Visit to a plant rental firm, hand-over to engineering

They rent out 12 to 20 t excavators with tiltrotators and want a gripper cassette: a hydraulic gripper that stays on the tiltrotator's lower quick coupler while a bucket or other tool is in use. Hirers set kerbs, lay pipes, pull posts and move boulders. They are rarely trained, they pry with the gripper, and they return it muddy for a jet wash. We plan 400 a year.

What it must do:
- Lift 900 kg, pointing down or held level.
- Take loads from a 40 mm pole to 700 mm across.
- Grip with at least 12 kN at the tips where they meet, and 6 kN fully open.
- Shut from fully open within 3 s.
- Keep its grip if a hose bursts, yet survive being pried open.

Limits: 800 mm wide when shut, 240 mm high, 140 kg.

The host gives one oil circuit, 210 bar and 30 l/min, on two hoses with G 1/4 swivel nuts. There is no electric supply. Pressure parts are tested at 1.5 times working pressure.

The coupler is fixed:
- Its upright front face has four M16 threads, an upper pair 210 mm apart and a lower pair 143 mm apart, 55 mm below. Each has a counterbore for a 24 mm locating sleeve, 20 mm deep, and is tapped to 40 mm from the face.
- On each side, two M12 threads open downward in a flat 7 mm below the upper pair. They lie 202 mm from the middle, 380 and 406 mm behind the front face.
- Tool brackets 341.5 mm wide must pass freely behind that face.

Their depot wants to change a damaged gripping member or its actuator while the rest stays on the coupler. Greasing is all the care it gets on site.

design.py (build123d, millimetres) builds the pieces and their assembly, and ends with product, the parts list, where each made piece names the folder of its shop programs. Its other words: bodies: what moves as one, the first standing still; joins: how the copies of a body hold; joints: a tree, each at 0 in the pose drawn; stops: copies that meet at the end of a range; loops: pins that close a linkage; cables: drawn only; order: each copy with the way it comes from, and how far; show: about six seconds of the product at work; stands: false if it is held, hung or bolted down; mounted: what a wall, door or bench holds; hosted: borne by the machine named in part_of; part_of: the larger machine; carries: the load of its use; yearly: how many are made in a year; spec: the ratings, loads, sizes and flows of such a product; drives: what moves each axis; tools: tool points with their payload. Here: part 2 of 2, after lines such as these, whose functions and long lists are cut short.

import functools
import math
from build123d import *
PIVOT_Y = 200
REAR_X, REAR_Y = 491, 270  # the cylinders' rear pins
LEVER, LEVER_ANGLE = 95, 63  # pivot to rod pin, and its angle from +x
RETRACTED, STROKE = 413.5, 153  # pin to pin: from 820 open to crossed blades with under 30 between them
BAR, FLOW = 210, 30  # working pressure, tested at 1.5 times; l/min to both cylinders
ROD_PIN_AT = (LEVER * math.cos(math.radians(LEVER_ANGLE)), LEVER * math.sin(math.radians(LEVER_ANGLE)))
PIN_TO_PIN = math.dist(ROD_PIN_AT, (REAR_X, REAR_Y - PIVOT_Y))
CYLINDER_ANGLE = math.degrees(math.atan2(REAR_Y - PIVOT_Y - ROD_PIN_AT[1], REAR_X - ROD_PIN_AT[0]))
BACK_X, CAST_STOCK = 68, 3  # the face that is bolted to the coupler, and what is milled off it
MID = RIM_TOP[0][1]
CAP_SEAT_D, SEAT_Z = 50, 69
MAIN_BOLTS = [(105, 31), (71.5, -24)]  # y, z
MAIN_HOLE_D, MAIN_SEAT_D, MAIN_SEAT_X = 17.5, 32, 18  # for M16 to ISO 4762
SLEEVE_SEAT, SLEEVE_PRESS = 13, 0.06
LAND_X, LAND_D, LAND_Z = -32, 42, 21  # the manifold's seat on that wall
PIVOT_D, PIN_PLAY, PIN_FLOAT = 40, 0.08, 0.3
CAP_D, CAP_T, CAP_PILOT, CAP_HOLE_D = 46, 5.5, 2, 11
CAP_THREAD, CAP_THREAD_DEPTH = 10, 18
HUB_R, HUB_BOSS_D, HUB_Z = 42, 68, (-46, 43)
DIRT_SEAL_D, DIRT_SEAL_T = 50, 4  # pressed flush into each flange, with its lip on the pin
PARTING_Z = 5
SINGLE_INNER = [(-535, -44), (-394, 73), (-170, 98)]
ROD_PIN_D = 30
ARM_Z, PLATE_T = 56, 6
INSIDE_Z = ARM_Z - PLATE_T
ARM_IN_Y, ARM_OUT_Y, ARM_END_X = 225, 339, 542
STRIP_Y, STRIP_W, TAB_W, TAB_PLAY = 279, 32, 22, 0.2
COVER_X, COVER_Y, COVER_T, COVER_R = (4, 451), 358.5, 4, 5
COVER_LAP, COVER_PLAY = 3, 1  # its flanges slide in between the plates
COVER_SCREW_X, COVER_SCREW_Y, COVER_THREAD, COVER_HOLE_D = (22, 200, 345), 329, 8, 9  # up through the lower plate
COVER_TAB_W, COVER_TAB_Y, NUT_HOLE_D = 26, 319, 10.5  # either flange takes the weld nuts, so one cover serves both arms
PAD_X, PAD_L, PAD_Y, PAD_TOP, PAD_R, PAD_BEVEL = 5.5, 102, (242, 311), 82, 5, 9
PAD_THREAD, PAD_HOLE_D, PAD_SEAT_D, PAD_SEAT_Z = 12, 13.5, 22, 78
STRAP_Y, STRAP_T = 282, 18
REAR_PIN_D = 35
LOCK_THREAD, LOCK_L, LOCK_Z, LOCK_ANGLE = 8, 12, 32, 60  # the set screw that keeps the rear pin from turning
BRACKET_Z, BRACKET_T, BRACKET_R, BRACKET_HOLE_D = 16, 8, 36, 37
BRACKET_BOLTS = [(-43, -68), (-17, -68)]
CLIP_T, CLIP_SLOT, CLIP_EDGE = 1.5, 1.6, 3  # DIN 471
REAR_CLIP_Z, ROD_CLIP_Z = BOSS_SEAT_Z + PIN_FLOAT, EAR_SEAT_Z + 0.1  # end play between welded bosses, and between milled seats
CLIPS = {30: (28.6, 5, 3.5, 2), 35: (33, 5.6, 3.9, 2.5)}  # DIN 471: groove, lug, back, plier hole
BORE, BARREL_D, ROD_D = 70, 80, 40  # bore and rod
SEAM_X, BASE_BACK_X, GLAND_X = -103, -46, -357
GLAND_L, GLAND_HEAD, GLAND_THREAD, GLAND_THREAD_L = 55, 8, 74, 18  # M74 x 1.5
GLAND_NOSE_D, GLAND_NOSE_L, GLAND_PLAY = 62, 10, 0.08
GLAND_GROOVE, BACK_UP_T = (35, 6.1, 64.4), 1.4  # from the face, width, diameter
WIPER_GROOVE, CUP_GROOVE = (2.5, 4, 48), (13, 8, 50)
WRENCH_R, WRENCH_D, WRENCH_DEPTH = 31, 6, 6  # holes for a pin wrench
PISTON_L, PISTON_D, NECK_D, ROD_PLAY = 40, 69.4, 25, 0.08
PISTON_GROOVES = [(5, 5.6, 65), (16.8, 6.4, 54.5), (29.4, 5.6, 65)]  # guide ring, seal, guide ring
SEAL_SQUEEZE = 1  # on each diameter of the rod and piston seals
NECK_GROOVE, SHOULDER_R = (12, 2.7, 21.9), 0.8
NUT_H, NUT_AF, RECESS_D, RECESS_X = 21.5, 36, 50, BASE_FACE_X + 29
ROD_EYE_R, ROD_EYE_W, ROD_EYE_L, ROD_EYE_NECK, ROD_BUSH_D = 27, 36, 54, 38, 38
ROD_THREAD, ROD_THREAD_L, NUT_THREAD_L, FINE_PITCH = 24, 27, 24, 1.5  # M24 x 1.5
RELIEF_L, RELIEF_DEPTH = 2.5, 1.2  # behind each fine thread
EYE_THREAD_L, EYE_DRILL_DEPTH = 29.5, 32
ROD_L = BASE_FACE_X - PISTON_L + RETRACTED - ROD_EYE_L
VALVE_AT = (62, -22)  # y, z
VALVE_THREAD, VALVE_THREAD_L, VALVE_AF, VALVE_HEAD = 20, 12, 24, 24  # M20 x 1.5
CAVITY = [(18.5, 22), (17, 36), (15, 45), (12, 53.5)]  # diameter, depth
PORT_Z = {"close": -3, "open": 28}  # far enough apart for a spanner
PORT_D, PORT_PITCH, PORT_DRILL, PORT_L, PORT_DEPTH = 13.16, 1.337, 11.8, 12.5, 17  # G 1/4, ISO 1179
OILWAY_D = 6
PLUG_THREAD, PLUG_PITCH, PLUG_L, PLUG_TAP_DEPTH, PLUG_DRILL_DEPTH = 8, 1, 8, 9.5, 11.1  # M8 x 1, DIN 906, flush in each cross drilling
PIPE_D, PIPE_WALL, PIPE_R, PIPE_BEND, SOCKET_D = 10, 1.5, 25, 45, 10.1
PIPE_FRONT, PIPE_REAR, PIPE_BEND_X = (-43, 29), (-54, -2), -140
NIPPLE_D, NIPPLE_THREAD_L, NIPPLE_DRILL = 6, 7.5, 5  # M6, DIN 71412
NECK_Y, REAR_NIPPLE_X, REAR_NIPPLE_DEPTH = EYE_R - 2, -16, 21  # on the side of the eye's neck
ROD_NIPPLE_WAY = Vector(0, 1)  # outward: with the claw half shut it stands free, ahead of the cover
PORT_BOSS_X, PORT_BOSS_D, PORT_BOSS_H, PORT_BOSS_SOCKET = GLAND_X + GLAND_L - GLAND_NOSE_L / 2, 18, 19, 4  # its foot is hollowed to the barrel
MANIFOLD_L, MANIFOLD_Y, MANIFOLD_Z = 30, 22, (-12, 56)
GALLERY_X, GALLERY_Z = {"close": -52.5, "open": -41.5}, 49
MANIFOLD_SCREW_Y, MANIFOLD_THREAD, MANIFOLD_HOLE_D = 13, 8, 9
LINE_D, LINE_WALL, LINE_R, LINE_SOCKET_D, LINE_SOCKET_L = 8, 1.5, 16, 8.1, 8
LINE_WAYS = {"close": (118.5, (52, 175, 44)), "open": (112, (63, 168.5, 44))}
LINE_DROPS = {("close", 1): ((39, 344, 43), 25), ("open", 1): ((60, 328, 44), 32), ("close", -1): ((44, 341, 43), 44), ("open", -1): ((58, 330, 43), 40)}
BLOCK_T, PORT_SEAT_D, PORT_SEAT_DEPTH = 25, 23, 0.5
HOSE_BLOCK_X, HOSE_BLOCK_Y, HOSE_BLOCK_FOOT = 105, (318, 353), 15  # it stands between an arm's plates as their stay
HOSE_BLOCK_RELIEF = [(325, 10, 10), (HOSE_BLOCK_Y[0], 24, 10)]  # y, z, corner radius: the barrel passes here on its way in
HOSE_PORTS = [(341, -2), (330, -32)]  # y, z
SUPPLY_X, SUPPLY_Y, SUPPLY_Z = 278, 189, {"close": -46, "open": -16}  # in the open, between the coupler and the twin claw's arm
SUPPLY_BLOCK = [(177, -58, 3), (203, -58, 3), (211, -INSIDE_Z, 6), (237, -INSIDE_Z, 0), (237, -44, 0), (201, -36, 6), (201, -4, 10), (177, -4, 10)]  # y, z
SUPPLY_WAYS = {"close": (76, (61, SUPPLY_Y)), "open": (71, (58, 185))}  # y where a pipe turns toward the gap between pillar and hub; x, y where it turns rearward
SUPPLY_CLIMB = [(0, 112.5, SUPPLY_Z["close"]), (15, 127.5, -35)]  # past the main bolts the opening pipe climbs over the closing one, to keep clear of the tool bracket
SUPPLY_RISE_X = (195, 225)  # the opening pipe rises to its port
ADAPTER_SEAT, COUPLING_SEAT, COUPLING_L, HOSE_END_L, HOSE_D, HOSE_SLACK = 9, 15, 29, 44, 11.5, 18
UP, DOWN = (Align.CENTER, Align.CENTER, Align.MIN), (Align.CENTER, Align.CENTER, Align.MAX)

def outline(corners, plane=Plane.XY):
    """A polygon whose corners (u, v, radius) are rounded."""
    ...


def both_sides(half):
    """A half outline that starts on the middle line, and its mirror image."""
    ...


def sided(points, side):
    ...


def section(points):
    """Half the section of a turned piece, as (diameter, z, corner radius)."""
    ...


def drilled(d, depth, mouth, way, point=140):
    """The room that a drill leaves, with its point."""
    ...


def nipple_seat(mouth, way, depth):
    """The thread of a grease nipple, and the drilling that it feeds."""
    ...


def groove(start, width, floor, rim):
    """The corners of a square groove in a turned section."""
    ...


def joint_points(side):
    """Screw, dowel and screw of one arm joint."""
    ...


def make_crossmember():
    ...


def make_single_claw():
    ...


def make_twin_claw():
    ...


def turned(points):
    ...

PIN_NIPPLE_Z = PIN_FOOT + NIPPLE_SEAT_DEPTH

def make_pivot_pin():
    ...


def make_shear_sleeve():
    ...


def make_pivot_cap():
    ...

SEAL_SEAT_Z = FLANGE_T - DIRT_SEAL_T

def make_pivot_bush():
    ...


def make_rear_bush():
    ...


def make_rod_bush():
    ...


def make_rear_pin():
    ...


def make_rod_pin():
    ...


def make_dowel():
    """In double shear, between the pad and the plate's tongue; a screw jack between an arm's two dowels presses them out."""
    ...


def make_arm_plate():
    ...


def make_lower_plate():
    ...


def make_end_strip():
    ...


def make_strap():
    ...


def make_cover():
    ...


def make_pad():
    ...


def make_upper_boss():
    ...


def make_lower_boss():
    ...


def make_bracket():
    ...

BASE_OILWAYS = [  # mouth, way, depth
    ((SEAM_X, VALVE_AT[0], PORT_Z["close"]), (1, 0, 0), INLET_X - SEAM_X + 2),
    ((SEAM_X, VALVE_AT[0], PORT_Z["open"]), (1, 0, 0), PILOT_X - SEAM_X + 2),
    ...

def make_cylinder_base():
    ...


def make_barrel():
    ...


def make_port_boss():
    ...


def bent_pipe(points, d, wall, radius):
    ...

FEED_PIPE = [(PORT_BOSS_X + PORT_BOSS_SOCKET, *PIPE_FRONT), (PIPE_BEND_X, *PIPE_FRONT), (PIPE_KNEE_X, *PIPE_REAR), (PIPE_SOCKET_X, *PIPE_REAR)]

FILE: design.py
def make_feed_pipe():
    return bent_pipe(FEED_PIPE, PIPE_D, PIPE_WALL, PIPE_R)


def make_gland():
    spigot, thread_end, nose = BORE - GLAND_PLAY, GLAND_HEAD + GLAND_THREAD_L, GLAND_L - GLAND_NOSE_L
    outside = [(BARREL_D - 2, 0), (BARREL_D, 1), (BARREL_D, GLAND_HEAD), *groove(GLAND_HEAD, RELIEF_L, GLAND_THREAD - 2 * RELIEF_DEPTH, GLAND_THREAD)[1:],
               (GLAND_THREAD, thread_end - 1), (GLAND_THREAD - 2, thread_end), (spigot, thread_end), *groove(*GLAND_GROOVE, spigot), (spigot, nose - 1), (spigot - 2, nose), (GLAND_NOSE_D, nose), (GLAND_NOSE_D, GLAND_L)]
    inside = [(ROD_D + 3, 0), *groove(*WIPER_GROOVE, ROD_D + 3)[:-1], (ROD_D, sum(WIPER_GROOVE[:2])), *groove(*CUP_GROOVE, ROD_D), (ROD_D, GLAND_L - 1), (ROD_D + 2, GLAND_L)]
    with BuildPart() as gland:
        revolve(section(outside + inside[::-1]), Axis.Z)
        for x in (-WRENCH_R, WRENCH_R):
            add(drilled(WRENCH_D, WRENCH_DEPTH, (x, 0, 0), (0, 0, 1)), mode=Mode.SUBTRACT)
    return gland.part


def make_piston():
    grooves = [corner for g in PISTON_GROOVES for corner in groove(*g, PISTON_D)]
    return turned([(NECK_D + 2, 0), (PISTON_D - 2, 0), (PISTON_D, 1), *grooves, (PISTON_D, PISTON_L - 1), (PISTON_D - 2, PISTON_L), (NECK_D, PISTON_L), (NECK_D, 2)])


def make_piston_rod():
    d, neck, core, back = ROD_D - ROD_PLAY, NECK_D - ROD_PLAY, ROD_THREAD - 2 * RELIEF_DEPTH, ROD_L + PISTON_L
    return turned([(0, -ROD_THREAD_L), (ROD_THREAD - 2, -ROD_THREAD_L), (ROD_THREAD, 1 - ROD_THREAD_L), *groove(-RELIEF_L, RELIEF_L, core, ROD_THREAD)[:-1], (d - 2, 0), (d, 3),
                   (d, ROD_L - 1), (d - 1, ROD_L), (neck, ROD_L, SHOULDER_R), *groove(ROD_L + NECK_GROOVE[0], *NECK_GROOVE[1:], neck), (neck, back - RELIEF_L), (core, back - RELIEF_L), (core, back), (ROD_THREAD, back),
                   (ROD_THREAD, back + NUT_THREAD_L - 1), (ROD_THREAD - 2, back + NUT_THREAD_L), (0, back + NUT_THREAD_L)])


def rod_eye_plan():
    with BuildSketch(mode=Mode.PRIVATE) as plan:
        Circle(ROD_EYE_R)
        Rectangle(ROD_EYE_L, ROD_EYE_NECK, align=(Align.MIN, Align.CENTER))
        fillet([v for v in plan.vertices() if 0 < v.X < ROD_EYE_R], 12)
    return plan.face()


def make_rod_eye():
    with BuildPart() as eye:
        extrude(rod_eye_plan(), ROD_EYE_W / 2, both=True)
        with Locations((0, 0, ROD_EYE_W / 2)):
            CounterSinkHole(ROD_BUSH_D / 2, ROD_BUSH_D / 2 + 0.5, counter_sink_angle=90)
        add(drilled(ROD_THREAD, EYE_THREAD_L, (ROD_EYE_L, 0, 0), (-1, 0, 0), 180), mode=Mode.SUBTRACT)
        add(drilled(ROD_THREAD - FINE_PITCH, EYE_DRILL_DEPTH, (ROD_EYE_L, 0, 0), (-1, 0, 0), 180), mode=Mode.SUBTRACT)
        add(nipple_seat(ROD_NIPPLE_WAY * ROD_EYE_R, -ROD_NIPPLE_WAY, ROD_EYE_R / 2), mode=Mode.SUBTRACT)
    return eye.part


# ---- oil lines
MANIFOLD_FRONT_X = LAND_X - MANIFOLD_L
MANIFOLD_SOCKETS = [*[((x, side * MANIFOLD_Y, GALLERY_Z), (0, -side, 0)) for side in (1, -1) for x in GALLERY_X.values()], *[((x, 0, MANIFOLD_Z[0]), (0, 0, 1)) for x in GALLERY_X.values()]]
MANIFOLD_OILWAYS = [*[(*socket, 2 * MANIFOLD_Y) for socket in MANIFOLD_SOCKETS[:2]], *[(*socket, GALLERY_Z - MANIFOLD_Z[0]) for socket in MANIFOLD_SOCKETS[4:]]]


def make_manifold():
    with BuildPart() as block:
        with Locations((MANIFOLD_FRONT_X, 0, MANIFOLD_Z[0])):
            Box(MANIFOLD_L, 2 * MANIFOLD_Y, MANIFOLD_Z[1] - MANIFOLD_Z[0], align=(Align.MIN, Align.CENTER, Align.MIN))
        for mouth, way in MANIFOLD_SOCKETS:
            add(drilled(LINE_SOCKET_D, LINE_SOCKET_L, mouth, way, 180), mode=Mode.SUBTRACT)
        for mouth, way, depth in MANIFOLD_OILWAYS:
            add(drilled(OILWAY_D, depth, mouth, way), mode=Mode.SUBTRACT)
        for side in (1, -1):
            add(drilled(MANIFOLD_HOLE_D, MANIFOLD_L, (MANIFOLD_FRONT_X, side * MANIFOLD_SCREW_Y, LAND_Z), (1, 0, 0)), mode=Mode.SUBTRACT)
    return block.part


def hose_port(line, side):
    """y and z of a line's port in a hose block: the upper one serves whichever of the cylinder's ports is the upper on that side."""
    y, z = HOSE_PORTS[side * PORT_Z[line] < 0]
    return side * y, z


def arm_line(line, side):
    """From the manifold, over the main bolts, behind the hub, over the lever and down to the hose block."""
    x, (knee, turn), (drop, foot_x), (y, z) = GALLERY_X[line], LINE_WAYS[line], LINE_DROPS[line, side], hose_port(line, side)
    inner = sided([(x, MANIFOLD_Y - LINE_SOCKET_L, GALLERY_Z), (x, knee, GALLERY_Z), turn, drop], side)
    return [*inner, (foot_x, y, z), (HOSE_BLOCK_X + PORT_SEAT_DEPTH - COUPLING_SEAT, y, z)]


def supply_line(line):
    """From the manifold's underside, under the main bolts, out between the pillar and the twin claw's hub, one above the other, and back to the supply block."""
    x, (knee, turn), low, z = GALLERY_X[line], SUPPLY_WAYS[line], min(SUPPLY_Z.values()), SUPPLY_Z[line]
    climb = SUPPLY_CLIMB if z > low else []
    level = climb[-1][2] if climb else low
    rise = [(SUPPLY_RISE_X[0], turn[1], level), (SUPPLY_RISE_X[1], SUPPLY_Y, z)] if climb else []
    return sided([(x, 0, MANIFOLD_Z[0] + LINE_SOCKET_L), (x, 0, low), (x, knee, low), *climb, (*turn, level), *rise, (SUPPLY_X + PORT_SEAT_DEPTH - COUPLING_SEAT, SUPPLY_Y, z)], -1)


def line_pipe(points):
    return bent_pipe(points, LINE_D, LINE_WALL, LINE_R)


def make_single_close_pipe():
    return line_pipe(arm_line("close", 1))


def make_single_open_pipe():
    return line_pipe(arm_line("open", 1))


def make_twin_close_pipe():
    return line_pipe(arm_line("close", -1))


def make_twin_open_pipe():
    return line_pipe(arm_line("open", -1))


def make_supply_close_pipe():
    return line_pipe(supply_line("close"))


def make_supply_open_pipe():
    return line_pipe(supply_line("open"))


def hose_block_plan():
    """Its feet stand on the plates, and the cover's flanges pass beside them."""
    inner, outer = HOSE_BLOCK_Y
    half = [*HOSE_BLOCK_RELIEF, (inner, INSIDE_Z), (inner + HOSE_BLOCK_FOOT, INSIDE_Z), (inner + HOSE_BLOCK_FOOT, INSIDE_Z - COVER_T - 1.5 * COVER_PLAY, 2), (outer, INSIDE_Z - COVER_T - 1.5 * COVER_PLAY, COVER_R)]
    return outline(both_sides(half))


SUPPLY_PORTS = [(SUPPLY_Y, z) for z in SUPPLY_Z.values()]


def ported_block(plan, ports):
    """G 1/4 right through, with a seat for the seal ring at each end."""
    with BuildPart() as block:
        extrude(plan, BLOCK_T)
        with Locations(ports):
            Hole(PORT_D / 2)
        for at in ports:
            for z, way in ((0, 1), (BLOCK_T, -1)):
                add(drilled(PORT_SEAT_D, PORT_SEAT_DEPTH, (*at, z), (0, 0, way), 180), mode=Mode.SUBTRACT)
    return block.part


def make_hose_block():
    return ported_block(hose_block_plan(), HOSE_PORTS)


def make_supply_block():
    return ported_block(outline(SUPPLY_BLOCK), SUPPLY_PORTS)


# ---- bought parts
def hexagon(across_flats, z0, z1, lead=1):
    """A hexagon with its corners turned off."""
    with BuildPart() as part:
        with BuildSketch(Plane.XY.offset(z0)):
            RegularPolygon(across_flats / 2, 6, major_radius=False)
        extrude(amount=z1 - z0)
        wide, flat = across_flats * 1.2, across_flats * 0.97
        revolve(section([(0, z0), (flat, z0), (wide, z0 + lead), (wide, z1 - lead), (flat, z1), (0, z1)]), Axis.Z, mode=Mode.INTERSECT)
    return part.part


def socket_screw(d, length, head, key):
    """The head is a list of (diameter, z), from its bearing face up."""
    with BuildPart() as screw:
        revolve(section([(0, -length), (d - 1.2, -length), (d, 0.6 - length), (d, 0), *head, (0, head[-1][1])]), Axis.Z)
        with BuildSketch(Plane.XY.offset(head[-1][1])):
            RegularPolygon(key / 2, 6, major_radius=False)
        extrude(amount=-0.55 * head[-1][1], mode=Mode.SUBTRACT)
    return screw.part


def cap_screw(d, length):  # ISO 4762
    head, key = {8: (13, 6), 12: (18, 10), 16: (24, 14)}[d]
    return socket_screw(d, length, [(head, 0), (head, 0.9 * d), (0.88 * head, d)], key)


def button_screw(d, length):  # ISO 7380
    return socket_screw(d, length, [(across * d, z * d) for across, z in ((1.75, 0), (1.75, 0.08), (1.59, 0.22), (1.24, 0.43), (0.74, 0.55))], {8: 5, 10: 6}[d])


def make_weld_nut():  # DIN 929 M8
    with BuildPart() as nut:
        add(hexagon(14, 0, 5.6, 0.5))
        Cylinder(NUT_HOLE_D / 2 - 0.05, 0.9, align=DOWN)
        Hole(COVER_THREAD / 2)
    return nut.part


def grub_screw(d, length):
    with BuildPart() as screw:
        revolve(section([(0, -length), (d - 1.2, -length), (d, 0.6 - length), (d, 0), (0, 0)]), Axis.Z)
        with BuildSketch():
            RegularPolygon(d / 4, 6, major_radius=False)
        extrude(amount=-4.7, mode=Mode.SUBTRACT)
    return screw.part


def make_set_screw():  # ISO 4026 M8 x 12
    return grub_screw(LOCK_THREAD, LOCK_L)


def make_main_washer():  # ISO 7089 M16
    return turned([(17, 0), (30, 0), (30, 3), (17, 3)])


def make_piston_nut():  # ISO 4032 M24 x 1.5
    with BuildPart() as nut:
        add(hexagon(NUT_AF, 0, NUT_H, 2.2))
        Hole(ROD_THREAD / 2)
    return nut.part


def circlip(size):  # DIN 471
    floor, lug, back, hole = CLIPS[size]
    inner, ear = floor / 2, 2 * hole
    with BuildPart() as ring:
        with BuildSketch():
            with Locations((0, 0.2 * back)):
                Circle(inner + 0.8 * back)
            with Locations((-ear, -0.6 * inner), (ear, -0.6 * inner)):
                Rectangle(ear, inner + lug, align=(Align.CENTER, Align.MAX))
            Circle(inner + lug, mode=Mode.INTERSECT)
            Circle(inner, mode=Mode.SUBTRACT)
            Rectangle(ear, inner + 2 * lug, align=(Align.CENTER, Align.MAX), mode=Mode.SUBTRACT)
            down = math.sqrt((inner + lug - hole) ** 2 - ear**2)
            with Locations((-ear, -down), (ear, -down)):
                Circle(hole / 2, mode=Mode.SUBTRACT)
        extrude(amount=CLIP_T)
    return ring.part


def make_grease_nipple():  # DIN 71412 A
    with BuildPart() as nipple:
        revolve(section([(2.5, -5.5), (4.8, -5.5), (NIPPLE_D, -4.9), (NIPPLE_D, 3), (4.9, 4.4), (4.9, 5.8), (6.5, 6.8), (6.5, 7.9), (3.2, 10.5), (0, 10.5), (0, 3), (2.5, 3)]), Axis.Z)
        add(hexagon(7, 0, 3, 0.3))
    return nipple.part


def o_ring(bore, cord):
    with BuildPart() as ring:
        Torus((bore + cord) / 2, cord / 2)
    return ring.part


def make_dirt_seal():  # its lip toward +z
    top, case = DIRT_SEAL_T - 0.2, DIRT_SEAL_D + 0.1
    return turned([(PIVOT_D + 2, 0), (case - 0.6, 0), (case, 0.5), (case, top), (case - 3, top), (case - 3, 1.5), (PIVOT_D + 3, 1.5), (PIVOT_D + 1, top), (PIVOT_D - SEAL_SQUEEZE, top)])


def make_rod_seal():  # U-cup as sold, its lips toward +z
    inner, outer, top = ROD_D, CUP_GROOVE[2], CUP_GROOVE[1] - 0.1
    return turned([((inner + outer) / 2, 4), (inner + 3, top), (inner + 1.2, top), (inner - SEAL_SQUEEZE, 6.5), (inner + 0.5, 3), (inner + 0.3, 0),
                   (outer - 0.3, 0), (outer - 0.5, 3), (outer + SEAL_SQUEEZE, 6.5), (outer - 1.2, top), (outer - 3, top)])


def make_wiper():
    start, width, wall = WIPER_GROOVE
    return turned([(ROD_D - SEAL_SQUEEZE, 0), (ROD_D + 1, 0), (ROD_D + 2.8, start), (wall, start), (wall, start + width), (ROD_D + 1, start + width), (ROD_D + 1, start)])


def make_piston_seal():
    _, width, floor = PISTON_GROOVES[1]
    inner, outer = floor - SEAL_SQUEEZE, BORE + SEAL_SQUEEZE
    return turned([(floor + 2, 0), (BORE - 2, 0), (outer, 2), (outer, width - 2.1), (BORE - 2, width - 0.1), (floor + 2, width - 0.1), (inner, width - 2.1), (inner, 2)])


def split_ring(floor, width):
    """It fills its groove out to the bore."""
    with BuildPart() as ring:
        revolve(section([(floor, 0), (BORE - ROD_PLAY, 0), (BORE - ROD_PLAY, width), (floor, width)]), Axis.Z, 358)
    return ring.part


def make_guide_ring():
    _, width, floor = PISTON_GROOVES[0]
    return split_ring(floor, width - 0.1)


def make_back_up_ring():
    return split_ring(GLAND_GROOVE[2], BACK_UP_T)


def make_holding_valve():
    """Counterbalance cartridge: pilot under the thread, inlet between the two lands, load at the nose."""
    (_, pilot), (upper, inlet), (lower, nose) = CAVITY[:3]
    with BuildPart() as valve:
        revolve(section([(0, 1 - nose), (lower - 1, 1 - nose), (lower - 0.04, 2 - nose), (lower - 0.04, -inlet - 1), (13, -inlet - 1), (13, -pilot - 6), (upper - 0.04, -pilot - 6), (upper - 0.04, -pilot - 1),
                         (15, -pilot - 1), (15, -VALVE_THREAD_L + 1), (VALVE_THREAD, -VALVE_THREAD_L + 1), (VALVE_THREAD, 0), (VALVE_AF + 3, 0), (VALVE_AF + 3, 3), (0, 3)]), Axis.Z)
        add(hexagon(VALVE_AF, 3, VALVE_HEAD))
    return valve.part


def make_oilway_plug():  # DIN 906 M8 x 1
    return grub_screw(PLUG_THREAD, PLUG_L)


def make_adapter():
    """G 1/4 stud with its seal ring, G 1/4 cone for the hose."""
    with BuildPart() as adapter:
        revolve(section([(0, -11), (PORT_D - 1.5, -11), (PORT_D, -10), (PORT_D, 0), (18.8, 0), (18.8, 2), (PORT_D, 2), (PORT_D, 17), (PORT_D - 1.5, 18), (0, 18)]), Axis.Z)
        add(hexagon(19, 2, 8))
        Hole(2.5)
    return adapter.part


def make_pipe_coupling():
    """G 1/4 stud with its seal ring; the nut draws a cutting ring on to the pipe."""
    with BuildPart() as coupling:
        revolve(section([(0, -11), (PORT_D - 1.5, -11), (PORT_D, -10), (PORT_D, 0), (18.8, 0), (18.8, 2), (14, 2), (14, COUPLING_SEAT), (0, COUPLING_SEAT)]), Axis.Z)
        add([hexagon(19, 2, 8), hexagon(17, COUPLING_SEAT - 1, COUPLING_L)])
        with Locations((0, 0, COUPLING_L)):
            CounterBoreHole(2.5, LINE_D / 2, COUPLING_L - COUPLING_SEAT)
    return coupling.part


def make_hose_end():
    """Swivel nut and crimped ferrule."""
    with BuildPart() as end:
        add(hexagon(19, 0, 16))
        revolve(section([(0, 16), (11, 16), (11, 19), (16, 19), (17, 21), (17, HOSE_END_L - 1), (15, HOSE_END_L), (0, HOSE_END_L)]), Axis.Z)
        Cylinder(PORT_D / 2, 18 - ADAPTER_SEAT, align=UP, mode=Mode.SUBTRACT)
        Hole(2.5)
    return end.part


# ---- places: the +y side first; the -y side takes the same pieces, turned over about x
SIDES = (1, -1)
FRAME = Pos(0, 0, MID)
ROD_OUT = PIN_TO_PIN - RETRACTED
ROD_Z0 = ROD_EYE_L - PIN_TO_PIN
PISTON_X = ROD_Z0 + ROD_L


def facing(origin, way, x_dir=None):
    return Plane(origin=origin, z_dir=way, x_dir=x_dir).location


def outward(mouth, way):
    return facing(mouth, -Vector(way))


def over(side):
    return FRAME * Rot(90 - 90 * side, 0, 0)


def pivot(side):
    return FRAME * Pos(0, side * PIVOT_Y)


def rod_pin(side):
    return pivot(side) * Pos(ROD_PIN_AT[0], side * ROD_PIN_AT[1])


def rear_pin(side):
    return FRAME * Pos(REAR_X, side * REAR_Y)


def cylinder(side):
    return over(side) * Pos(REAR_X, REAR_Y) * Rot(0, 0, CYLINDER_ANGLE)


def along(side, x):
    """On a cylinder's axis, with z toward its base."""
    return cylinder(side) * facing((x, 0, 0), (1, 0, 0), (0, *PIPE_FRONT))


def across(side, x):
    """For a plan in y and z, made BLOCK_T thick from x rearward."""
    return FRAME * facing((x + BLOCK_T * (side < 0), 0, 0), (side, 0, 0), (0, side, 0))


def block_seats(x, ports):
    """The seats of a block's ports: those in front, and those behind."""
    return [[FRAME * facing((x + depth, *at), (way, 0, 0), (0, 0, 1)) for at in ports] for depth, way in ((PORT_SEAT_DEPTH, -1), (BLOCK_T - PORT_SEAT_DEPTH, 1))]


def ends(z):
    """Above and below the middle plane, each facing away from it."""
    return [Pos(0, 0, z), Rot(0, 180, 0) * Pos(0, 0, z)]


PORT_BOSS_AT = facing((PORT_BOSS_X, *[v * BARREL_D / 2 / math.hypot(*PIPE_FRONT) for v in PIPE_FRONT]), (0, *PIPE_FRONT), (1, 0, 0))
HUB_FACES = [Pos(0, 0, HUB_Z[1]), Pos(0, 0, HUB_Z[0]) * Rot(0, 180, 0)]
STRAP_PLACES = [facing((PAD_X + PAD_L / 2, STRAP_Y + STRAP_T, ARM_Z), (0, -1, 0), (1, 0, 0)), facing((PAD_X + PAD_L / 2, STRAP_Y, -ARM_Z), (0, 1, 0), (1, 0, 0))]
CYLINDER_PORTS = [cylinder(s) * outward((SEAM_X, VALVE_AT[0], z), (1, 0, 0)) for s in SIDES for z in PORT_Z.values()]
ARM_COUPLINGS, BLOCK_PORTS = block_seats(HOSE_BLOCK_X, [hose_port(line, s) for s in SIDES for line in PORT_Z])
SUPPLY_COUPLINGS, HOST_PORTS = block_seats(SUPPLY_X, [(-y, z) for y, z in SUPPLY_PORTS])
PORTS = CYLINDER_PORTS + BLOCK_PORTS
PLUGS = [cylinder(s) * outward(mouth, way) for s in SIDES for mouth, way, _ in BASE_OILWAYS[3:]]
NIPPLES = [place for s in SIDES for place in (pivot(s) * facing((0, 0, PIN_NIPPLE_Z), (0, 0, -1)), cylinder(s) * facing((REAR_NIPPLE_X, NECK_Y, 0), (0, 1, 0)),
                                              cylinder(s) * Pos(-PIN_TO_PIN, 0) * facing(ROD_NIPPLE_WAY * ROD_EYE_R, ROD_NIPPLE_WAY))]
COVER_SCREWS = [FRAME * Pos(x, s * COVER_SCREW_Y) for s in SIDES for x in COVER_SCREW_X]
LOWER_BOSSES = [rear_pin(s) * Rot(0, 0, LOCK_ANGLE) * Rot(180, 0, 0) for s in SIDES]
MAIN_SEATS = [FRAME * facing((MAIN_SEAT_X, s * y, z), (-1, 0, 0)) for s in SIDES for y, z in MAIN_BOLTS]


def copies(piece, places):
    return [place * piece for place in places]


if __name__ == "__main__":
    assembly = Compound(children=[
        FRAME * make_crossmember(),  # Crossmember-1
        pivot(1) * make_single_claw(),  # Single claw-1
        pivot(-1) * make_twin_claw(),  # Twin claw-1
        *copies(make_pivot_bush(), [pivot(s) * face for s in SIDES for face in HUB_FACES]),  # Pivot bush
        *copies(make_dirt_seal(), [pivot(s) * face * Pos(0, 0, SEAL_SEAT_Z) for s in SIDES for face in HUB_FACES]),  # Dirt seal
        *copies(make_pivot_pin(), [pivot(s) for s in SIDES]),  # Pivot pin
        *copies(make_pivot_cap(), [pivot(s) * Pos(0, 0, SEAT_Z) for s in SIDES]),  # Pivot cap
        *copies(button_screw(CAP_THREAD, 20), [pivot(s) * Pos(0, 0, SEAT_Z + CAP_T) for s in SIDES]),  # Cap screw
        *copies(make_shear_sleeve(), [FRAME * facing((BACK_X - SLEEVE_SEAT, s * y, z), (1, 0, 0)) for s in SIDES for y, z in MAIN_BOLTS]),  # Shear sleeve
        *copies(make_main_washer(), MAIN_SEATS),  # Main washer
        *copies(cap_screw(16, 90), [seat * Pos(0, 0, 3) for seat in MAIN_SEATS]),  # Main bolt
        *copies(make_arm_plate(), [over(s) * Pos(0, 0, s * (INSIDE_Z + PLATE_T / 2) - PLATE_T / 2) for s in SIDES]),  # Arm plate
        *copies(make_lower_plate(), [over(s) * Pos(0, 0, -s * (INSIDE_Z + PLATE_T / 2) - PLATE_T / 2) for s in SIDES]),  # Lower plate
        *copies(make_cover(), [Pos(0, 0, -COVER_PLAY / 2) * over(s) for s in SIDES]),  # Cover
        *copies(make_weld_nut(), [at * Pos(0, 0, COVER_T - INSIDE_Z) for at in COVER_SCREWS]),  # Weld nut
        *copies(button_screw(COVER_THREAD, 16), [at * ends(ARM_Z)[1] for at in COVER_SCREWS]),  # Cover screw
        *copies(make_hose_block(), [across(s, HOSE_BLOCK_X) for s in SIDES]),  # Hose block
        across(-1, SUPPLY_X) * make_supply_block(),  # Supply block-1
        *copies(make_end_strip(), [over(s) * facing((ARM_END_X - PLATE_T, STRIP_Y, 0), (1, 0, 0), (0, 1, 0)) for s in SIDES]),  # End strip
        *copies(make_pad(), [over(s) * Pos(PAD_X, 0) * end for s in SIDES for end in ends(0)]),  # Joint pad
        *copies(make_strap(), [over(s) * place for s in SIDES for place in STRAP_PLACES]),  # Strap
        *copies(make_upper_boss(), [rear_pin(s) for s in SIDES]),  # Upper boss
        *copies(make_lower_boss(), LOWER_BOSSES),  # Lower boss
        *copies(make_set_screw(), [boss * facing(((REAR_PIN_D - PIN_PLAY) / 2 + LOCK_L, 0, LOCK_Z), (1, 0, 0)) for boss in LOWER_BOSSES]),  # Set screw
        *copies(make_bracket(), [over(s) * Pos(REAR_X, REAR_Y, s * (BRACKET_Z + BRACKET_T / 2) - BRACKET_T / 2) for s in SIDES]),  # Rear bracket
        *copies(cap_screw(12, 35), [rear_pin(s) * facing((x, s * y, BRACKET_Z), (0, 0, -1)) for s in SIDES for x, y in BRACKET_BOLTS]),  # Bracket bolt
        *copies(make_dowel(), [over(s) * Pos(joint_points(1)[1]) * end for s in SIDES for end in ends(0)]),  # Dowel
        *copies(cap_screw(PAD_THREAD, 25), [over(s) * Pos(at) * end for s in SIDES for end in ends(PAD_SEAT_Z) for at in joint_points(1)[::2]]),  # Pad screw
        *copies(make_rear_pin(), [rear_pin(s) for s in SIDES]),  # Rear pin
        *copies(circlip(REAR_PIN_D), [rear_pin(s) * end for s in SIDES for end in ends(REAR_CLIP_Z)]),  # Rear circlip
        *copies(make_rod_pin(), [rod_pin(s) for s in SIDES]),  # Rod pin
        *copies(circlip(ROD_PIN_D), [rod_pin(s) * ends(ROD_CLIP_Z)[1] for s in SIDES]),  # Rod circlip
        *copies(make_cylinder_base(), [cylinder(s) for s in SIDES]),  # Cylinder base
        *copies(make_rear_bush(), [cylinder(s) for s in SIDES]),  # Rear bush
        *copies(make_barrel(), [along(s, GLAND_X + GLAND_HEAD) for s in SIDES]),  # Barrel
        *copies(make_port_boss(), [cylinder(s) * PORT_BOSS_AT for s in SIDES]),  # Port boss
        *copies(make_feed_pipe(), [cylinder(s) for s in SIDES]),  # Feed pipe
        *copies(make_holding_valve(), [cylinder(s) * facing((BASE_BACK_X, *VALVE_AT), (1, 0, 0), (0, 1, 0)) for s in SIDES]),  # Holding valve
        *copies(make_gland(), [along(s, GLAND_X) for s in SIDES]),  # Gland
        *copies(make_wiper(), [along(s, GLAND_X) for s in SIDES]),  # Wiper
        *copies(make_rod_seal(), [along(s, GLAND_X + CUP_GROOVE[0]) for s in SIDES]),  # Rod seal
        *copies(make_back_up_ring(), [along(s, GLAND_X + GLAND_GROOVE[0]) for s in SIDES]),  # Back-up ring
        *copies(o_ring(64, 3.5), [along(s, GLAND_X + GLAND_GROOVE[0] + (BACK_UP_T + GLAND_GROOVE[1]) / 2) for s in SIDES]),  # Gland O-ring
        *copies(make_piston_rod(), [along(s, ROD_Z0) for s in SIDES]),  # Piston rod
        *copies(o_ring(22, 2), [along(s, PISTON_X + NECK_GROOVE[0] + NECK_GROOVE[1] / 2) for s in SIDES]),  # Piston O-ring
        *copies(make_piston(), [along(s, PISTON_X) for s in SIDES]),  # Piston
        *copies(make_piston_seal(), [along(s, PISTON_X + PISTON_GROOVES[1][0] + 0.05) for s in SIDES]),  # Piston seal
        *copies(make_guide_ring(), [along(s, PISTON_X + g[0] + 0.05) for s in SIDES for g in PISTON_GROOVES[::2]]),  # Guide ring
        *copies(make_piston_nut(), [along(s, PISTON_X + PISTON_L) for s in SIDES]),  # Piston nut
        *copies(make_rod_eye(), [cylinder(s) * Pos(-PIN_TO_PIN, 0) for s in SIDES]),  # Rod eye
        *copies(make_rod_bush(), [cylinder(s) * Pos(-PIN_TO_PIN, 0) for s in SIDES]),  # Rod bush
        *copies(make_grease_nipple(), NIPPLES),  # Grease nipple
        FRAME * make_manifold(),  # Manifold-1
        *copies(cap_screw(MANIFOLD_THREAD, 45), [FRAME * facing((MANIFOLD_FRONT_X, s * MANIFOLD_SCREW_Y, LAND_Z), (-1, 0, 0)) for s in SIDES]),  # Manifold screw
        FRAME * make_single_close_pipe(),  # Single close pipe-1
        FRAME * make_single_open_pipe(),  # Single open pipe-1
        FRAME * make_twin_close_pipe(),  # Twin close pipe-1
        FRAME * make_twin_open_pipe(),  # Twin open pipe-1
        FRAME * make_supply_close_pipe(),  # Supply close pipe-1
        FRAME * make_supply_open_pipe(),  # Supply open pipe-1
        *copies(make_pipe_coupling(), ARM_COUPLINGS + SUPPLY_COUPLINGS),  # Pipe coupling
        *copies(make_oilway_plug(), PLUGS),  # Oilway plug
        *copies(make_adapter(), PORTS),  # Adapter
        *copies(make_adapter(), HOST_PORTS),  # Supply adapter
        *copies(make_hose_end(), [place * Pos(0, 0, ADAPTER_SEAT) for place in PORTS]),  # Hose end
    ])


# ---- the product
def xyz(place, point=(0, 0, 0)):
    return [round(v, 4) for v in (place * Pos(point)).position]


def way_of(place, way=(0, 0, 1)):
    return [round(b - a, 6) for a, b in zip(place.position, (place * Pos(way)).position)]


def named(piece, side, each=1):
    """The copies of a piece on one side."""
    return [f"{piece}-{SIDES.index(side) * each + k + 1}" for k in range(each)]


def one(piece, side, k=0, each=1):
    return named(piece, side, each)[k]


def put(what, way=None, travel=40):
    return {"put": what if isinstance(what, list) else [what], **({"from": list(way), "travel": travel} if way else {})}


def led(what, *moves):
    """A step whose way in has several straight moves, given from its place outward."""
    return {"put": [what], "path": [list(move) for move in moves]}

def claw_turn(pin_to_pin):
    """How far a claw has closed from where it is drawn, at that length of its cylinder."""
    ground, slant = math.hypot(REAR_X, REAR_Y - PIVOT_Y), math.atan2(REAR_Y - PIVOT_Y, REAR_X)
    return round(math.degrees(slant + math.acos((ground**2 + LEVER**2 - pin_to_pin**2) / (2 * ground * LEVER))) - LEVER_ANGLE, 2)


def barrel_swing(turn):
    """How far a cylinder has swung from where it is drawn, with its claw closed by turn."""
    pin = Vector(ROD_PIN_AT).rotate(Axis.Z, turn)
    return math.degrees(math.atan2(REAR_Y - PIVOT_Y - pin.Y, REAR_X - pin.X)) - CYLINDER_ANGLE


def thread(male, d, pitch, start, way, length):
    return {"male": male, "d": d, "pitch": pitch, "from": list(start), "to": list(Vector(start) + Vector(way) * length)}


CLAW = {1: "single", -1: "twin"}
OPEN, SHUT = claw_turn(RETRACTED), claw_turn(RETRACTED + STROKE)
SWINGS = [barrel_swing(turn) for turn in range(math.floor(OPEN), math.ceil(SHUT))]
SWING = [round(min(SWINGS) - 0.1, 1), round(max(SWINGS) + 0.1, 1)]
PISTON_AREA = math.pi * BORE**2 / 4
PUSH = round(BAR / 10 * PISTON_AREA, -2)  # 14 kN at the tips where they meet; on each claw 4.2 kN m open, 7.7 at most, 4.8 shut
RELIEF_BAR = 250
ROD_SPEED = round(FLOW / 2 * 1e6 / 60 / PISTON_AREA)  # shut in 2.4 s
LIFT_KG = 900
Z_UP, Z_DOWN, REARWARD, FORWARD = (0, 0, 1), (0, 0, -1), (1, 0, 0), (-1, 0, 0)
PIPES = [f"{to} {line} pipe-1" for to in ("Single", "Twin", "Supply") for line in PORT_Z]
DRIVE_WAY = (66, 2.5, 165, 34, 450)  # out of the thrust bosses, down under the pipes, forward, inward past the hose block, and out


def bodies(s):
    return {f"{CLAW[s]} claw": [f"{CLAW[s].title()} claw-1", *named("Pivot bush", s, 2), *named("Dirt seal", s, 2), one("Rod pin", s), one("Rod circlip", s)],
            f"{CLAW[s]} barrel": [*[one(p, s) for p in ("Cylinder base", "Rear bush", "Barrel", "Port boss", "Feed pipe", "Holding valve", "Gland", "Wiper", "Rod seal", "Back-up ring", "Gland O-ring")],
                                  one("Grease nipple", s, 1, 3), *named("Oilway plug", s, 5), *named("Adapter", s, 2), *named("Hose end", s, 2)],
            f"{CLAW[s]} rod": [*[one(p, s) for p in ("Piston rod", "Piston O-ring", "Piston", "Piston seal", "Piston nut", "Rod eye", "Rod bush")], *named("Guide ring", s, 2), one("Grease nipple", s, 2, 3)]}


def upper_and_lower(piece, s):
    return named(piece, s, 2)[::s]


def joins(s):
    plates = [one("Arm plate", s), one("Lower plate", s)]
    welds = [(one("Upper boss", s), plates[0]), (one("Lower boss", s), plates[1]), (one("Rear bracket", s), one("Upper boss", s)),  # MAG fillets of 4; their toes on the plate's neck are ground
             *[(one(p, s), plate) for p in ("Hose block", "End strip") for plate in plates], *[("Supply block-1", plates[1])] * (s < 0),
             *[pair for p in ("Joint pad", "Strap") for pair in zip(upper_and_lower(p, s), plates)],
             *zip(named("Strap", s, 2), named("Joint pad", s, 2)),  # MAG butt welds right through, sealed from above and ground flush below
             *[(nut, one("Cover", s)) for nut in named("Weld nut", s, 3)],  # projection welds
             *[(one(a, s), one(b, s)) for a, b in (("Barrel", "Cylinder base"), ("Port boss", "Barrel"), ("Feed pipe", "Port boss"), ("Feed pipe", "Cylinder base"))]]  # TIG, oil-tight
    presses = [*[(bush, f"{CLAW[s].title()} claw-1") for bush in named("Pivot bush", s, 2)], *zip(named("Dirt seal", s, 2), named("Pivot bush", s, 2)),
               (one("Rear bush", s), one("Cylinder base", s)), (one("Rod bush", s), one("Rod eye", s)), *[(pin, "Crossmember-1") for pin in named("Dowel", s, 2) + named("Shear sleeve", s, 2)]]
    snaps = [*[(ring, one(seat, s)) for piece, seat in (("Guide ring", "Piston"), ("Rear circlip", "Rear pin")) for ring in named(piece, s, 2)],
             (one("Rod circlip", s), one("Rod pin", s)), (one("Back-up ring", s), one("Gland", s))]
    return [[*pair, how] for how, pairs in (("weld", welds), ("press", presses), ("snap", snaps)) for pair in pairs]


def pipe_joins():
    """Each pipe is copper-brazed into the manifold, and gripped by its coupling's cutting ring."""
    return [join for k, pipe in enumerate(PIPES) for join in ([pipe, "Manifold-1", "braze"], [f"Pipe coupling-{k + 1}", pipe, "crimp"])]


def joints(s):
    name = CLAW[s]
    return [{"name": f"{name} claw", "type": "hinge", "on": "frame", "moves": f"{name} claw", "at": xyz(pivot(s)), "axis": [0, 0, s], "range": [OPEN, SHUT]},
            {"name": f"{name} swing", "type": "hinge", "on": "frame", "moves": f"{name} barrel", "at": xyz(rear_pin(s)), "axis": [0, 0, s], "range": SWING},
            {"name": f"{name} stroke", "type": "slide", "on": f"{name} barrel", "moves": f"{name} rod", "at": xyz(along(s, PISTON_X)), "axis": way_of(cylinder(s), FORWARD), "range": [-ROD_OUT, STROKE - ROD_OUT]}]


def cylinder_steps(s):
    """The base's seam and the pipe's joint in its boss are each welded all round before the pipe lies along the barrel. The piston nut is torqued against the rod eye."""
    back, front, n = way_of(cylinder(s), REARWARD), way_of(cylinder(s), FORWARD), CLAW[s]
    plugs = PLUGS[5 * SIDES.index(s):]
    return [put(one("Barrel", s)), put(one("Cylinder base", s), back),
            {"group": f"{n} feed", "steps": [put(one("Port boss", s)), put(one("Feed pipe", s), back)]},
            led(f"@{n} feed", Vector(front) * 8, Vector(way_of(cylinder(s) * PORT_BOSS_AT)) * 40),
            *[put(plug, way_of(place)) for plug, place in zip(named("Oilway plug", s, 5), plugs)],
            put(one("Rear bush", s), way_of(cylinder(s))), put(one("Holding valve", s), back, 90), put(one("Grease nipple", s, 1, 3), way_of(cylinder(s), (0, 1, 0))),
            put(named("Adapter", s, 2), front),
            {"group": f"{n} rod", "steps": [
                put(one("Piston rod", s)),
                {"group": f"{n} gland", "steps": [put(one("Gland", s)), put(one("Rod seal", s), front), put(one("Wiper", s), front), put(one("Back-up ring", s), back), put(one("Gland O-ring", s), back)]},
                put(f"@{n} gland", front, 150),
                {"group": f"{n} eye", "steps": [put(one("Rod eye", s)), put(one("Rod bush", s), way_of(cylinder(s))), put(one("Grease nipple", s, 2, 3), way_of(cylinder(s), ROD_NIPPLE_WAY))]},
                put(f"@{n} eye", front), put(one("Piston O-ring", s), back, 60),
                {"group": f"{n} piston", "steps": [put(one("Piston", s)), put(one("Piston seal", s), back), put(one("Guide ring", s, 0, 2), front), put(one("Guide ring", s, 1, 2), back)]},
                put(f"@{n} piston", back, 70), put(one("Piston nut", s), back)]},
            put(f"@{n} rod", front, 260)]


def claw_steps(s):
    """Claw and cylinder go in from the front as one unit, and come out so for service: cover, hoses and two pins free them, and the arms and pipes stay on."""
    n, (free, drop, forward, inward, out) = CLAW[s], DRIVE_WAY
    pair = lambda piece: [put(copy, way) for copy, way in zip(named(piece, s, 2), (Z_UP, Z_DOWN))]
    return [{"group": f"{n} drive", "steps": [put(f"{n.title()} claw-1"), *pair("Pivot bush"), *pair("Dirt seal"),
                                              {"group": f"{n} cylinder", "steps": cylinder_steps(s)}, put(f"@{n} cylinder", way_of(cylinder(s), REARWARD), 80),
                                              put(one("Rod pin", s), Z_UP, 80), put(one("Rod circlip", s), Z_DOWN)]},
            led(f"@{n} drive", (-free, 0, 0), (0, 0, -drop), (-forward, 0, 0), (0, -s * inward, 0), (-out, 0, 0)),
            put(one("Pivot pin", s), Z_DOWN, 160), put(one("Grease nipple", s, 0, 3), Z_DOWN), put(one("Pivot cap", s), Z_UP), put(one("Cap screw", s), Z_UP),
            put(one("Rear pin", s), Z_UP, 120), *pair("Rear circlip"), put(one("Set screw", s), way_of(LOWER_BOSSES[SIDES.index(s)], REARWARD)), put(named("Bracket bolt", s, 2), Z_DOWN, 100)]


def cover_steps(s):
    """The hoses are fitted from the arm's outer side, with the claw open; the cover goes on over them."""
    n, first = CLAW[s], 2 * SIDES.index(s)
    fit = lambda piece, k: led(f"{piece}-{k + 1}", Vector(way_of(PORTS[k])) * 12, (0, 60 * s, 0))
    return [*[fit("Adapter", first + k) for k in (4, 5)], *[fit("Hose end", first + k) for k in (0, 1, 4, 5)],
            {"group": f"{n} cover", "steps": [put(one("Cover", s)), *[led(nut, (0, 0, 10), (0, -30 * s, 0)) for nut in named("Weld nut", s, 3)]]},
            put(f"@{n} cover", (0, s, 0), 60), put(named("Cover screw", s, 3), Z_DOWN)]


def pad_steps(name, pad, strap, way):
    """The strap is butt-welded to its pad from below, and the two go on to the plate as one."""
    return [{"group": name, "steps": [put(pad), put(strap, REARWARD)]}, put(f"@{name}", way)]


def arm_steps(s):
    n = CLAW[s]
    top, bottom = ([upper_and_lower(p, s)[k] for p in ("Joint pad", "Strap", "Dowel")] for k in (0, 1))
    screws = [named("Pad screw", s, 4)[:2], named("Pad screw", s, 4)[2:]][::s]
    return [{"group": f"{n} arm", "steps": [
                put(one("Lower plate", s)), put(one("Lower boss", s), Z_UP), put(one("End strip", s), Z_UP), put(one("Hose block", s), Z_UP), *[put("Supply block-1", Z_UP)] * (s < 0),
                {"group": f"{n} arm top", "steps": [put(one("Arm plate", s)), put(one("Upper boss", s), Z_DOWN), put(one("Rear bracket", s), Z_DOWN)]},
                put(f"@{n} arm top", Z_UP, 60), *pad_steps(f"{n} upper pad", *top[:2], Z_UP), *pad_steps(f"{n} lower pad", *bottom[:2], Z_DOWN)]},
            put(f"@{n} arm", (0, s, 0), 80), put(top[2], Z_UP), put(bottom[2], Z_DOWN), put(screws[0], Z_UP), put(screws[1], Z_DOWN)]


def line_steps():
    """The brazed manifold and pipes go in from the front, before the claws, and all six ends enter their couplings."""
    sideways = [(0, 60 * s, 0) for s in (*SIDES, 1) for _ in PORT_Z]
    return [{"group": "lines", "steps": [put("Manifold-1"), *[put(pipe, -Vector(way), 20) for pipe, (_, way) in zip(PIPES, MANIFOLD_SOCKETS)][::-1]]},
            *[led(f"Pipe coupling-{k + 1}", Vector(FORWARD) * 15, way) for k, way in enumerate(sideways)], put("@lines", FORWARD, 420), put(["Manifold screw-1", "Manifold screw-2"], FORWARD, 90),
            put(["Supply adapter-1", "Supply adapter-2"], REARWARD)]


def hose(s, line):
    """From the hose block to the cylinder's base, in a bow that takes up the barrel's swing and the hose's shortening under pressure."""
    k = 2 * SIDES.index(s) + list(PORT_Z).index(line)
    block, port = (place * Pos(0, 0, ADAPTER_SEAT + HOSE_END_L) for place in (BLOCK_PORTS[k], CYLINDER_PORTS[k]))
    bow, heading = (block.position + port.position) / 2 + (0, 0, HOSE_SLACK), (port.position - block.position).normalized()
    return {"d": HOSE_D, "finish": "black rubber", "through": [["frame", xyz(block), way_of(block)], ["frame", list(bow), list(heading)], [f"{CLAW[s]} barrel", xyz(port), way_of(port, Z_DOWN)]]}


def loads(s):
    """The most that the holding valve keeps in, the cylinder's push on its two pins, and the most that this gives at the tip."""
    tip = Vector(*sided([SINGLE_INNER[0]], s)[0])
    return [{"in": one("Barrel", s), "bar": RELIEF_BAR}, {"on": one("Rear pin", s), "newtons": PUSH, "way": way_of(cylinder(s), REARWARD), "at": xyz(rear_pin(s))},
            {"on": one("Rod pin", s), "newtons": PUSH, "way": way_of(cylinder(s), FORWARD), "at": xyz(rod_pin(s))},
            {"on": f"{CLAW[s].title()} claw-1", "newtons": round(PUSH * LEVER / tip.length, -2), "way": list(tip.normalized().rotate(Axis.Z, -90 * s)), "at": xyz(pivot(s), tip + Vector(0, 0, PARTING_Z))}]


def flows():
    """From the supply through the pipes and the manifold to each hose, and from each opening hose to the rod's side of its piston."""
    mouth = lambda place: xyz(place, (0, 0, 5))
    tees = [(mouth(HOST_PORTS[k % 2]), mouth(port)) for k, port in enumerate(BLOCK_PORTS)]
    feeds = [(mouth(CYLINDER_PORTS[2 * k + 1]), xyz(cylinder(s) * PORT_BOSS_AT)) for k, s in enumerate(SIDES)]
    return [{"of": "oil", "bar": BAR, "in": start, "out": end, "bore": 4.5} for start, end in tees + feeds]


def made(folder, material, finish, threads=()):
    return {"folder": folder, "material": material, "finish": finish, **({"threads": list(threads)} if threads else {})}


def bought(name, material, finish, grams, **more):
    return {"bought": name, "material": material, "finish": finish, "grams": grams, **more}


PAINT, S355 = "#46474c paint", "structural steel S355"
product = {
    "name": "For an excavator tiltrotator",
    "yearly": 400,
    # The cast steel is G20Mn5, which the foundry normalises; the claws are quenched and tempered to 30 HRC; the pins are turned from tempered bar
    # Screws are class 10.9; they, the glands, the piston nuts and the rod eyes go in with thread locker
    "pieces": {
        "Crossmember": made("crossmember", "cast steel", PAINT),
        "Single claw": made("single_claw", "alloy steel 42CrMo4", PAINT),
        "Twin claw": made("twin_claw", "alloy steel 42CrMo4", PAINT),
        "Shear sleeve": made("shear_sleeve", "steel C45", "blackened steel"),
        "Pivot bush": made("pivot_bush", "phosphor bronze", "bronze"),
        "Pivot pin": made("pivot_pin", "alloy steel 42CrMo4", "chrome"),
        "Pivot cap": made("pivot_cap", "steel C45", "zinc steel"),
        "Arm plate": made("arm_plate", "wear steel 450 HB", PAINT),  # for blows, and for its neck
        "Lower plate": made("lower_plate", "wear steel 450 HB", PAINT),
        "Cover": made("cover", "mild steel S235", PAINT),
        "Hose block": made("hose_block", S355, PAINT),
        "Supply block": made("supply_block", S355, PAINT),
        "Dowel": made("dowel", "alloy steel 42CrMo4", "steel"),
        "End strip": made("end_strip", S355, PAINT),
        "Joint pad": made("joint_pad", S355, PAINT),
        "Strap": made("strap", S355, PAINT),
        "Upper boss": made("upper_boss", S355, PAINT),
        "Lower boss": made("lower_boss", S355, PAINT),
        "Rear bracket": made("rear_bracket", S355, PAINT),
        "Rear pin": made("rear_pin", "alloy steel 42CrMo4", "chrome"),
        "Rod pin": made("rod_pin", "alloy steel 42CrMo4", "chrome"),
        "Cylinder base": made("cylinder_base", "cast steel", PAINT),
        "Rear bush": made("rear_bush", "case-hardening steel 16MnCr5", "steel"),
        "Barrel": made("barrel", S355, PAINT, [thread(False, GLAND_THREAD, FINE_PITCH, (0, 0, 0), Z_UP, GLAND_THREAD_L + 1)]),
        "Port boss": made("port_boss", S355, PAINT),
        "Feed pipe": made("feed_pipe", "mild steel S235", PAINT),
        "Gland": made("gland", "ductile iron", PAINT, [thread(True, GLAND_THREAD, FINE_PITCH, (0, 0, GLAND_HEAD + RELIEF_L), Z_UP, GLAND_THREAD_L - RELIEF_L)]),
        "Piston rod": made("piston_rod", "steel C45", "chrome", [thread(True, ROD_THREAD, FINE_PITCH, (0, 0, -ROD_THREAD_L), Z_UP, ROD_THREAD_L - RELIEF_L), thread(True, ROD_THREAD, FINE_PITCH, (0, 0, ROD_L + PISTON_L), Z_UP, NUT_THREAD_L)]),
        "Piston": made("piston", "steel C45", "steel"),
        "Rod eye": made("rod_eye", "steel C45", PAINT, [thread(False, ROD_THREAD, FINE_PITCH, (ROD_EYE_L, 0, 0), FORWARD, EYE_THREAD_L)]),
        "Rod bush": made("rod_bush", "case-hardening steel 16MnCr5", "steel"),
        "Manifold": made("manifold", S355, PAINT),
        **{pipe[:-2]: made(pipe[:-2].lower().replace(" ", "_"), "mild steel S235", PAINT) for pipe in PIPES},
        "Cap screw": {"bought": "ISO7380 M10x20", "finish": "zinc steel"},
        "Main washer": {"bought": "ISO7089 M16"},
        "Main bolt": {"bought": "ISO4762 M16x90", "finish": "zinc steel", "hosted": True},
        "Bracket bolt": {"bought": "ISO4762 M12x35", "finish": "zinc steel", "hosted": True},
        "Pad screw": {"bought": "ISO4762 M12x25", "finish": "zinc steel"},
        "Manifold screw": {"bought": "ISO4762 M8x45", "finish": "zinc steel"},
        "Cover screw": {"bought": "ISO7380 M8x16", "finish": "zinc steel"},
        "Weld nut": bought("hexagon weld nut DIN 929 M8, unplated", "mild steel S235", PAINT, 5.4, threads=[thread(False, COVER_THREAD, 1.25, (0, 0, -0.9), Z_UP, 6.5)]),
        "Set screw": {"bought": "ISO4026 M8x12", "finish": "zinc steel"},
        "Piston nut": {"bought": "ISO4032 M24x1.5"},
        "Dirt seal": bought("pin dust seal 40 x 50 x 4, polyurethane lip in a steel case", "TPU", "black rubber", 5),
        "Gland O-ring": {"bought": "ORING 64x3.5"},
        "Back-up ring": bought("split back-up ring 64.4 x 70 x 1.4, PTFE", "PTFE", "white plastic", 1.8),
        "Piston O-ring": {"bought": "ORING 22x2"},
        "Rear circlip": bought("shaft circlip DIN 471 35 x 1.5, groove 33 x 1.6", "spring steel", "blackened spring steel", 4),
        "Rod circlip": bought("shaft circlip DIN 471 30 x 1.5, groove 28.6 x 1.6", "spring steel", "blackened spring steel", 3.2),
        "Grease nipple": bought("cone-head grease nipple M6 to DIN 71412", "zinc steel", "zinc steel", 3.1, threads=[thread(True, NIPPLE_D, 1, (0, 0, -5.5), Z_UP, 5.5)]),
        "Rod seal": bought("U-cup rod seal 40 x 50 x 8, polyurethane, 400 bar", "TPU", "blue", 4.8),
        "Wiper": bought("rod wiper seal 40 x 48 x 4, nitrile", "rubber NBR", "black rubber", 2.8),
        "Piston seal": bought("double-acting piston seal 70 x 54.5 x 6.3 to ISO 7425, polyurethane on a nitrile ring, 400 bar", "TPU", "yellow", 11),
        "Guide ring": bought("split piston guide ring 70 x 65 x 5.5, bronze-filled PTFE", "PTFE", "#2a8c8c plastic", 8),
        "Holding valve": bought(f"counterbalance valve cartridge M20 x 1.5 with free-flow check, relief-compensated, set to {RELIEF_BAR} bar, pilot 3 : 1, 350 bar, 30 l/min, with its seals",
                                "zinc steel", "zinc steel", 130, threads=[thread(True, VALVE_THREAD, FINE_PITCH, (0, 0, 0), Z_DOWN, VALVE_THREAD_L - 1)]),
        "Oilway plug": bought("hexagon socket pipe plug DIN 906 M8 x 1, coated with sealant", "zinc steel", "zinc steel", 2.6, threads=[thread(True, PLUG_THREAD, PLUG_PITCH, (0, 0, 0), Z_DOWN, PLUG_L)]),
        "Adapter": bought("hydraulic adapter G 1/4 with nitrile seal ring to G 1/4 cone, 400 bar", "zinc steel", "zinc steel", 33, threads=[thread(True, PORT_D, PORT_PITCH, (0, 0, 0), Z_DOWN, 11), thread(True, PORT_D, PORT_PITCH, (0, 0, 8), Z_UP, 10)]),
        "Supply adapter": bought("hydraulic adapter G 1/4 with nitrile seal ring to G 1/4 cone, 400 bar, for the host's hose", "zinc steel", "zinc steel", 33, threads=[thread(True, PORT_D, PORT_PITCH, (0, 0, 0), Z_DOWN, 11)]),
        "Pipe coupling": bought("straight stud coupling ISO 8434-1, 8 mm pipe to G 1/4 with nitrile seal ring, with cutting ring and nut, 400 bar", "zinc steel", "zinc steel", 44, threads=[thread(True, PORT_D, PORT_PITCH, (0, 0, 0), Z_DOWN, 11)]),
        "Hose end": bought("crimped hose end DN6, G 1/4 swivel nut, 400 bar", "zinc steel", "zinc steel", 55, threads=[thread(False, PORT_D, PORT_PITCH, (0, 0, 0), Z_UP, 18 - ADAPTER_SEAT)]),
    },
    "bodies": {"frame": ["Crossmember-1"], **bodies(1), **bodies(-1)},
    "joins": joins(1) + joins(-1) + pipe_joins(),  # weld beads are not drawn
    # A claw that runs far ahead lands on the other's root. The other then presses it back through its relief, by 10 degrees at most, and both go on to shut
    "joints": joints(1) + joints(-1),
    "loops": [{"between": [f"{CLAW[s]} rod", f"{CLAW[s]} claw"], "at": xyz(rod_pin(s)), "axis": [0, 0, 1]} for s in SIDES],
    "stops": [{"joint": f"{CLAW[s]} stroke", "at": at, "between": [one("Piston", s), one(stop, s)]} for s in SIDES for at, stop in ((-ROD_OUT, "Cylinder base"), (STROKE - ROD_OUT, "Gland"))],
    # The brake is the holding valve. It locks the claw against opening, and lets it give way above 250 bar (17 kN at the tip at most), whatever the pressure in the closing line
    "drives": [{"joint": f"{CLAW[s]} stroke", "by": [one("Barrel", s), one("Piston", s)], "rated": PUSH, "peak": PUSH, "speed": ROD_SPEED, "brake": True} for s in SIDES],
    "tools": [{"on": f"{CLAW[s].title()} claw-1", "at": xyz(pivot(s), sided([SINGLE_INNER[1]], s)[0]), "payload_kg": LIFT_KG / 2} for s in SIDES],
    # Supply: one auxiliary oil circuit of the tiltrotator, 210 bar and 30 l/min, switched by the host's solenoid valve; the cassette has no electrics.
    # The host's two hoses come down between the coupler and the twin claw's arm to the supply block, where a spanner reaches them from above and below.
    # Close: Supply adapter-1, pipe, manifold, a pipe to each hose block, a DN6 hose to each base, holding valve, piston side. Open: Supply adapter-2, likewise to each base, the valve's pilot, feed pipe, rod side.
    # Stop: the joystick centres the host's valve and the cab's safety lever cuts the oil; the holding valves then keep the grip, and what they relieve goes to the host's port relief.
    # The hoses are 1/4 inch thermoplastic to SAE 100R8, 350 bar, 50 bend radius. Their ends come crimped on, and the couplings' nuts and rings preset on the pipes, though the order puts them in apart
    "cables": [hose(s, line) for s in SIDES for line in PORT_Z],
    "order": [put("Crossmember-1"), put([f"Shear sleeve-{k}" for k in range(1, 5)], REARWARD),
              put([f"Main washer-{k}" for k in range(1, 5)], FORWARD, 160), put([f"Main bolt-{k}" for k in range(1, 5)], FORWARD, 260),
              *arm_steps(1), *arm_steps(-1), *line_steps(), *[step for s in SIDES for step in claw_steps(s) + cover_steps(s)]],
    "show": [{"move": {"single claw": OPEN, "twin claw": OPEN}, "seconds": 1}, {"move": {"single claw": SHUT, "twin claw": SHUT}, "seconds": 2.4},
             {"move": {"single claw": 35, "twin claw": 35}, "seconds": 1.2}, {"move": {"single claw": 0, "twin claw": 0}, "seconds": 1}],
    # The coupler holds the two rear brackets as well, on faces of its own
    "stands": False, "mounted": ["Crossmember-1"], "part_of": "excavator tiltrotator",
    "carries": [{"on": ["Single claw-1", "Twin claw-1"], "newtons": round(9.81 * LIFT_KG), "way": list(way)} for way in (FORWARD, Z_DOWN)],
    "spec": {"grams": 115000, "mates": [["Supply block-1", "G1/4"]], "size": [None, 2 * COVER_Y, None], "loads": [load for s in SIDES for load in loads(s)], "flows": flows(),
             "work": [{"drive": f"{CLAW[s]} stroke", "by": "fluid", "out": f"{CLAW[s]} claw", "travel": round(SHUT - OPEN), "newtons": round(9.81 * LIFT_KG / 2 * math.hypot(*SINGLE_INNER[1])), "rated": PUSH} for s in SIDES]},
}
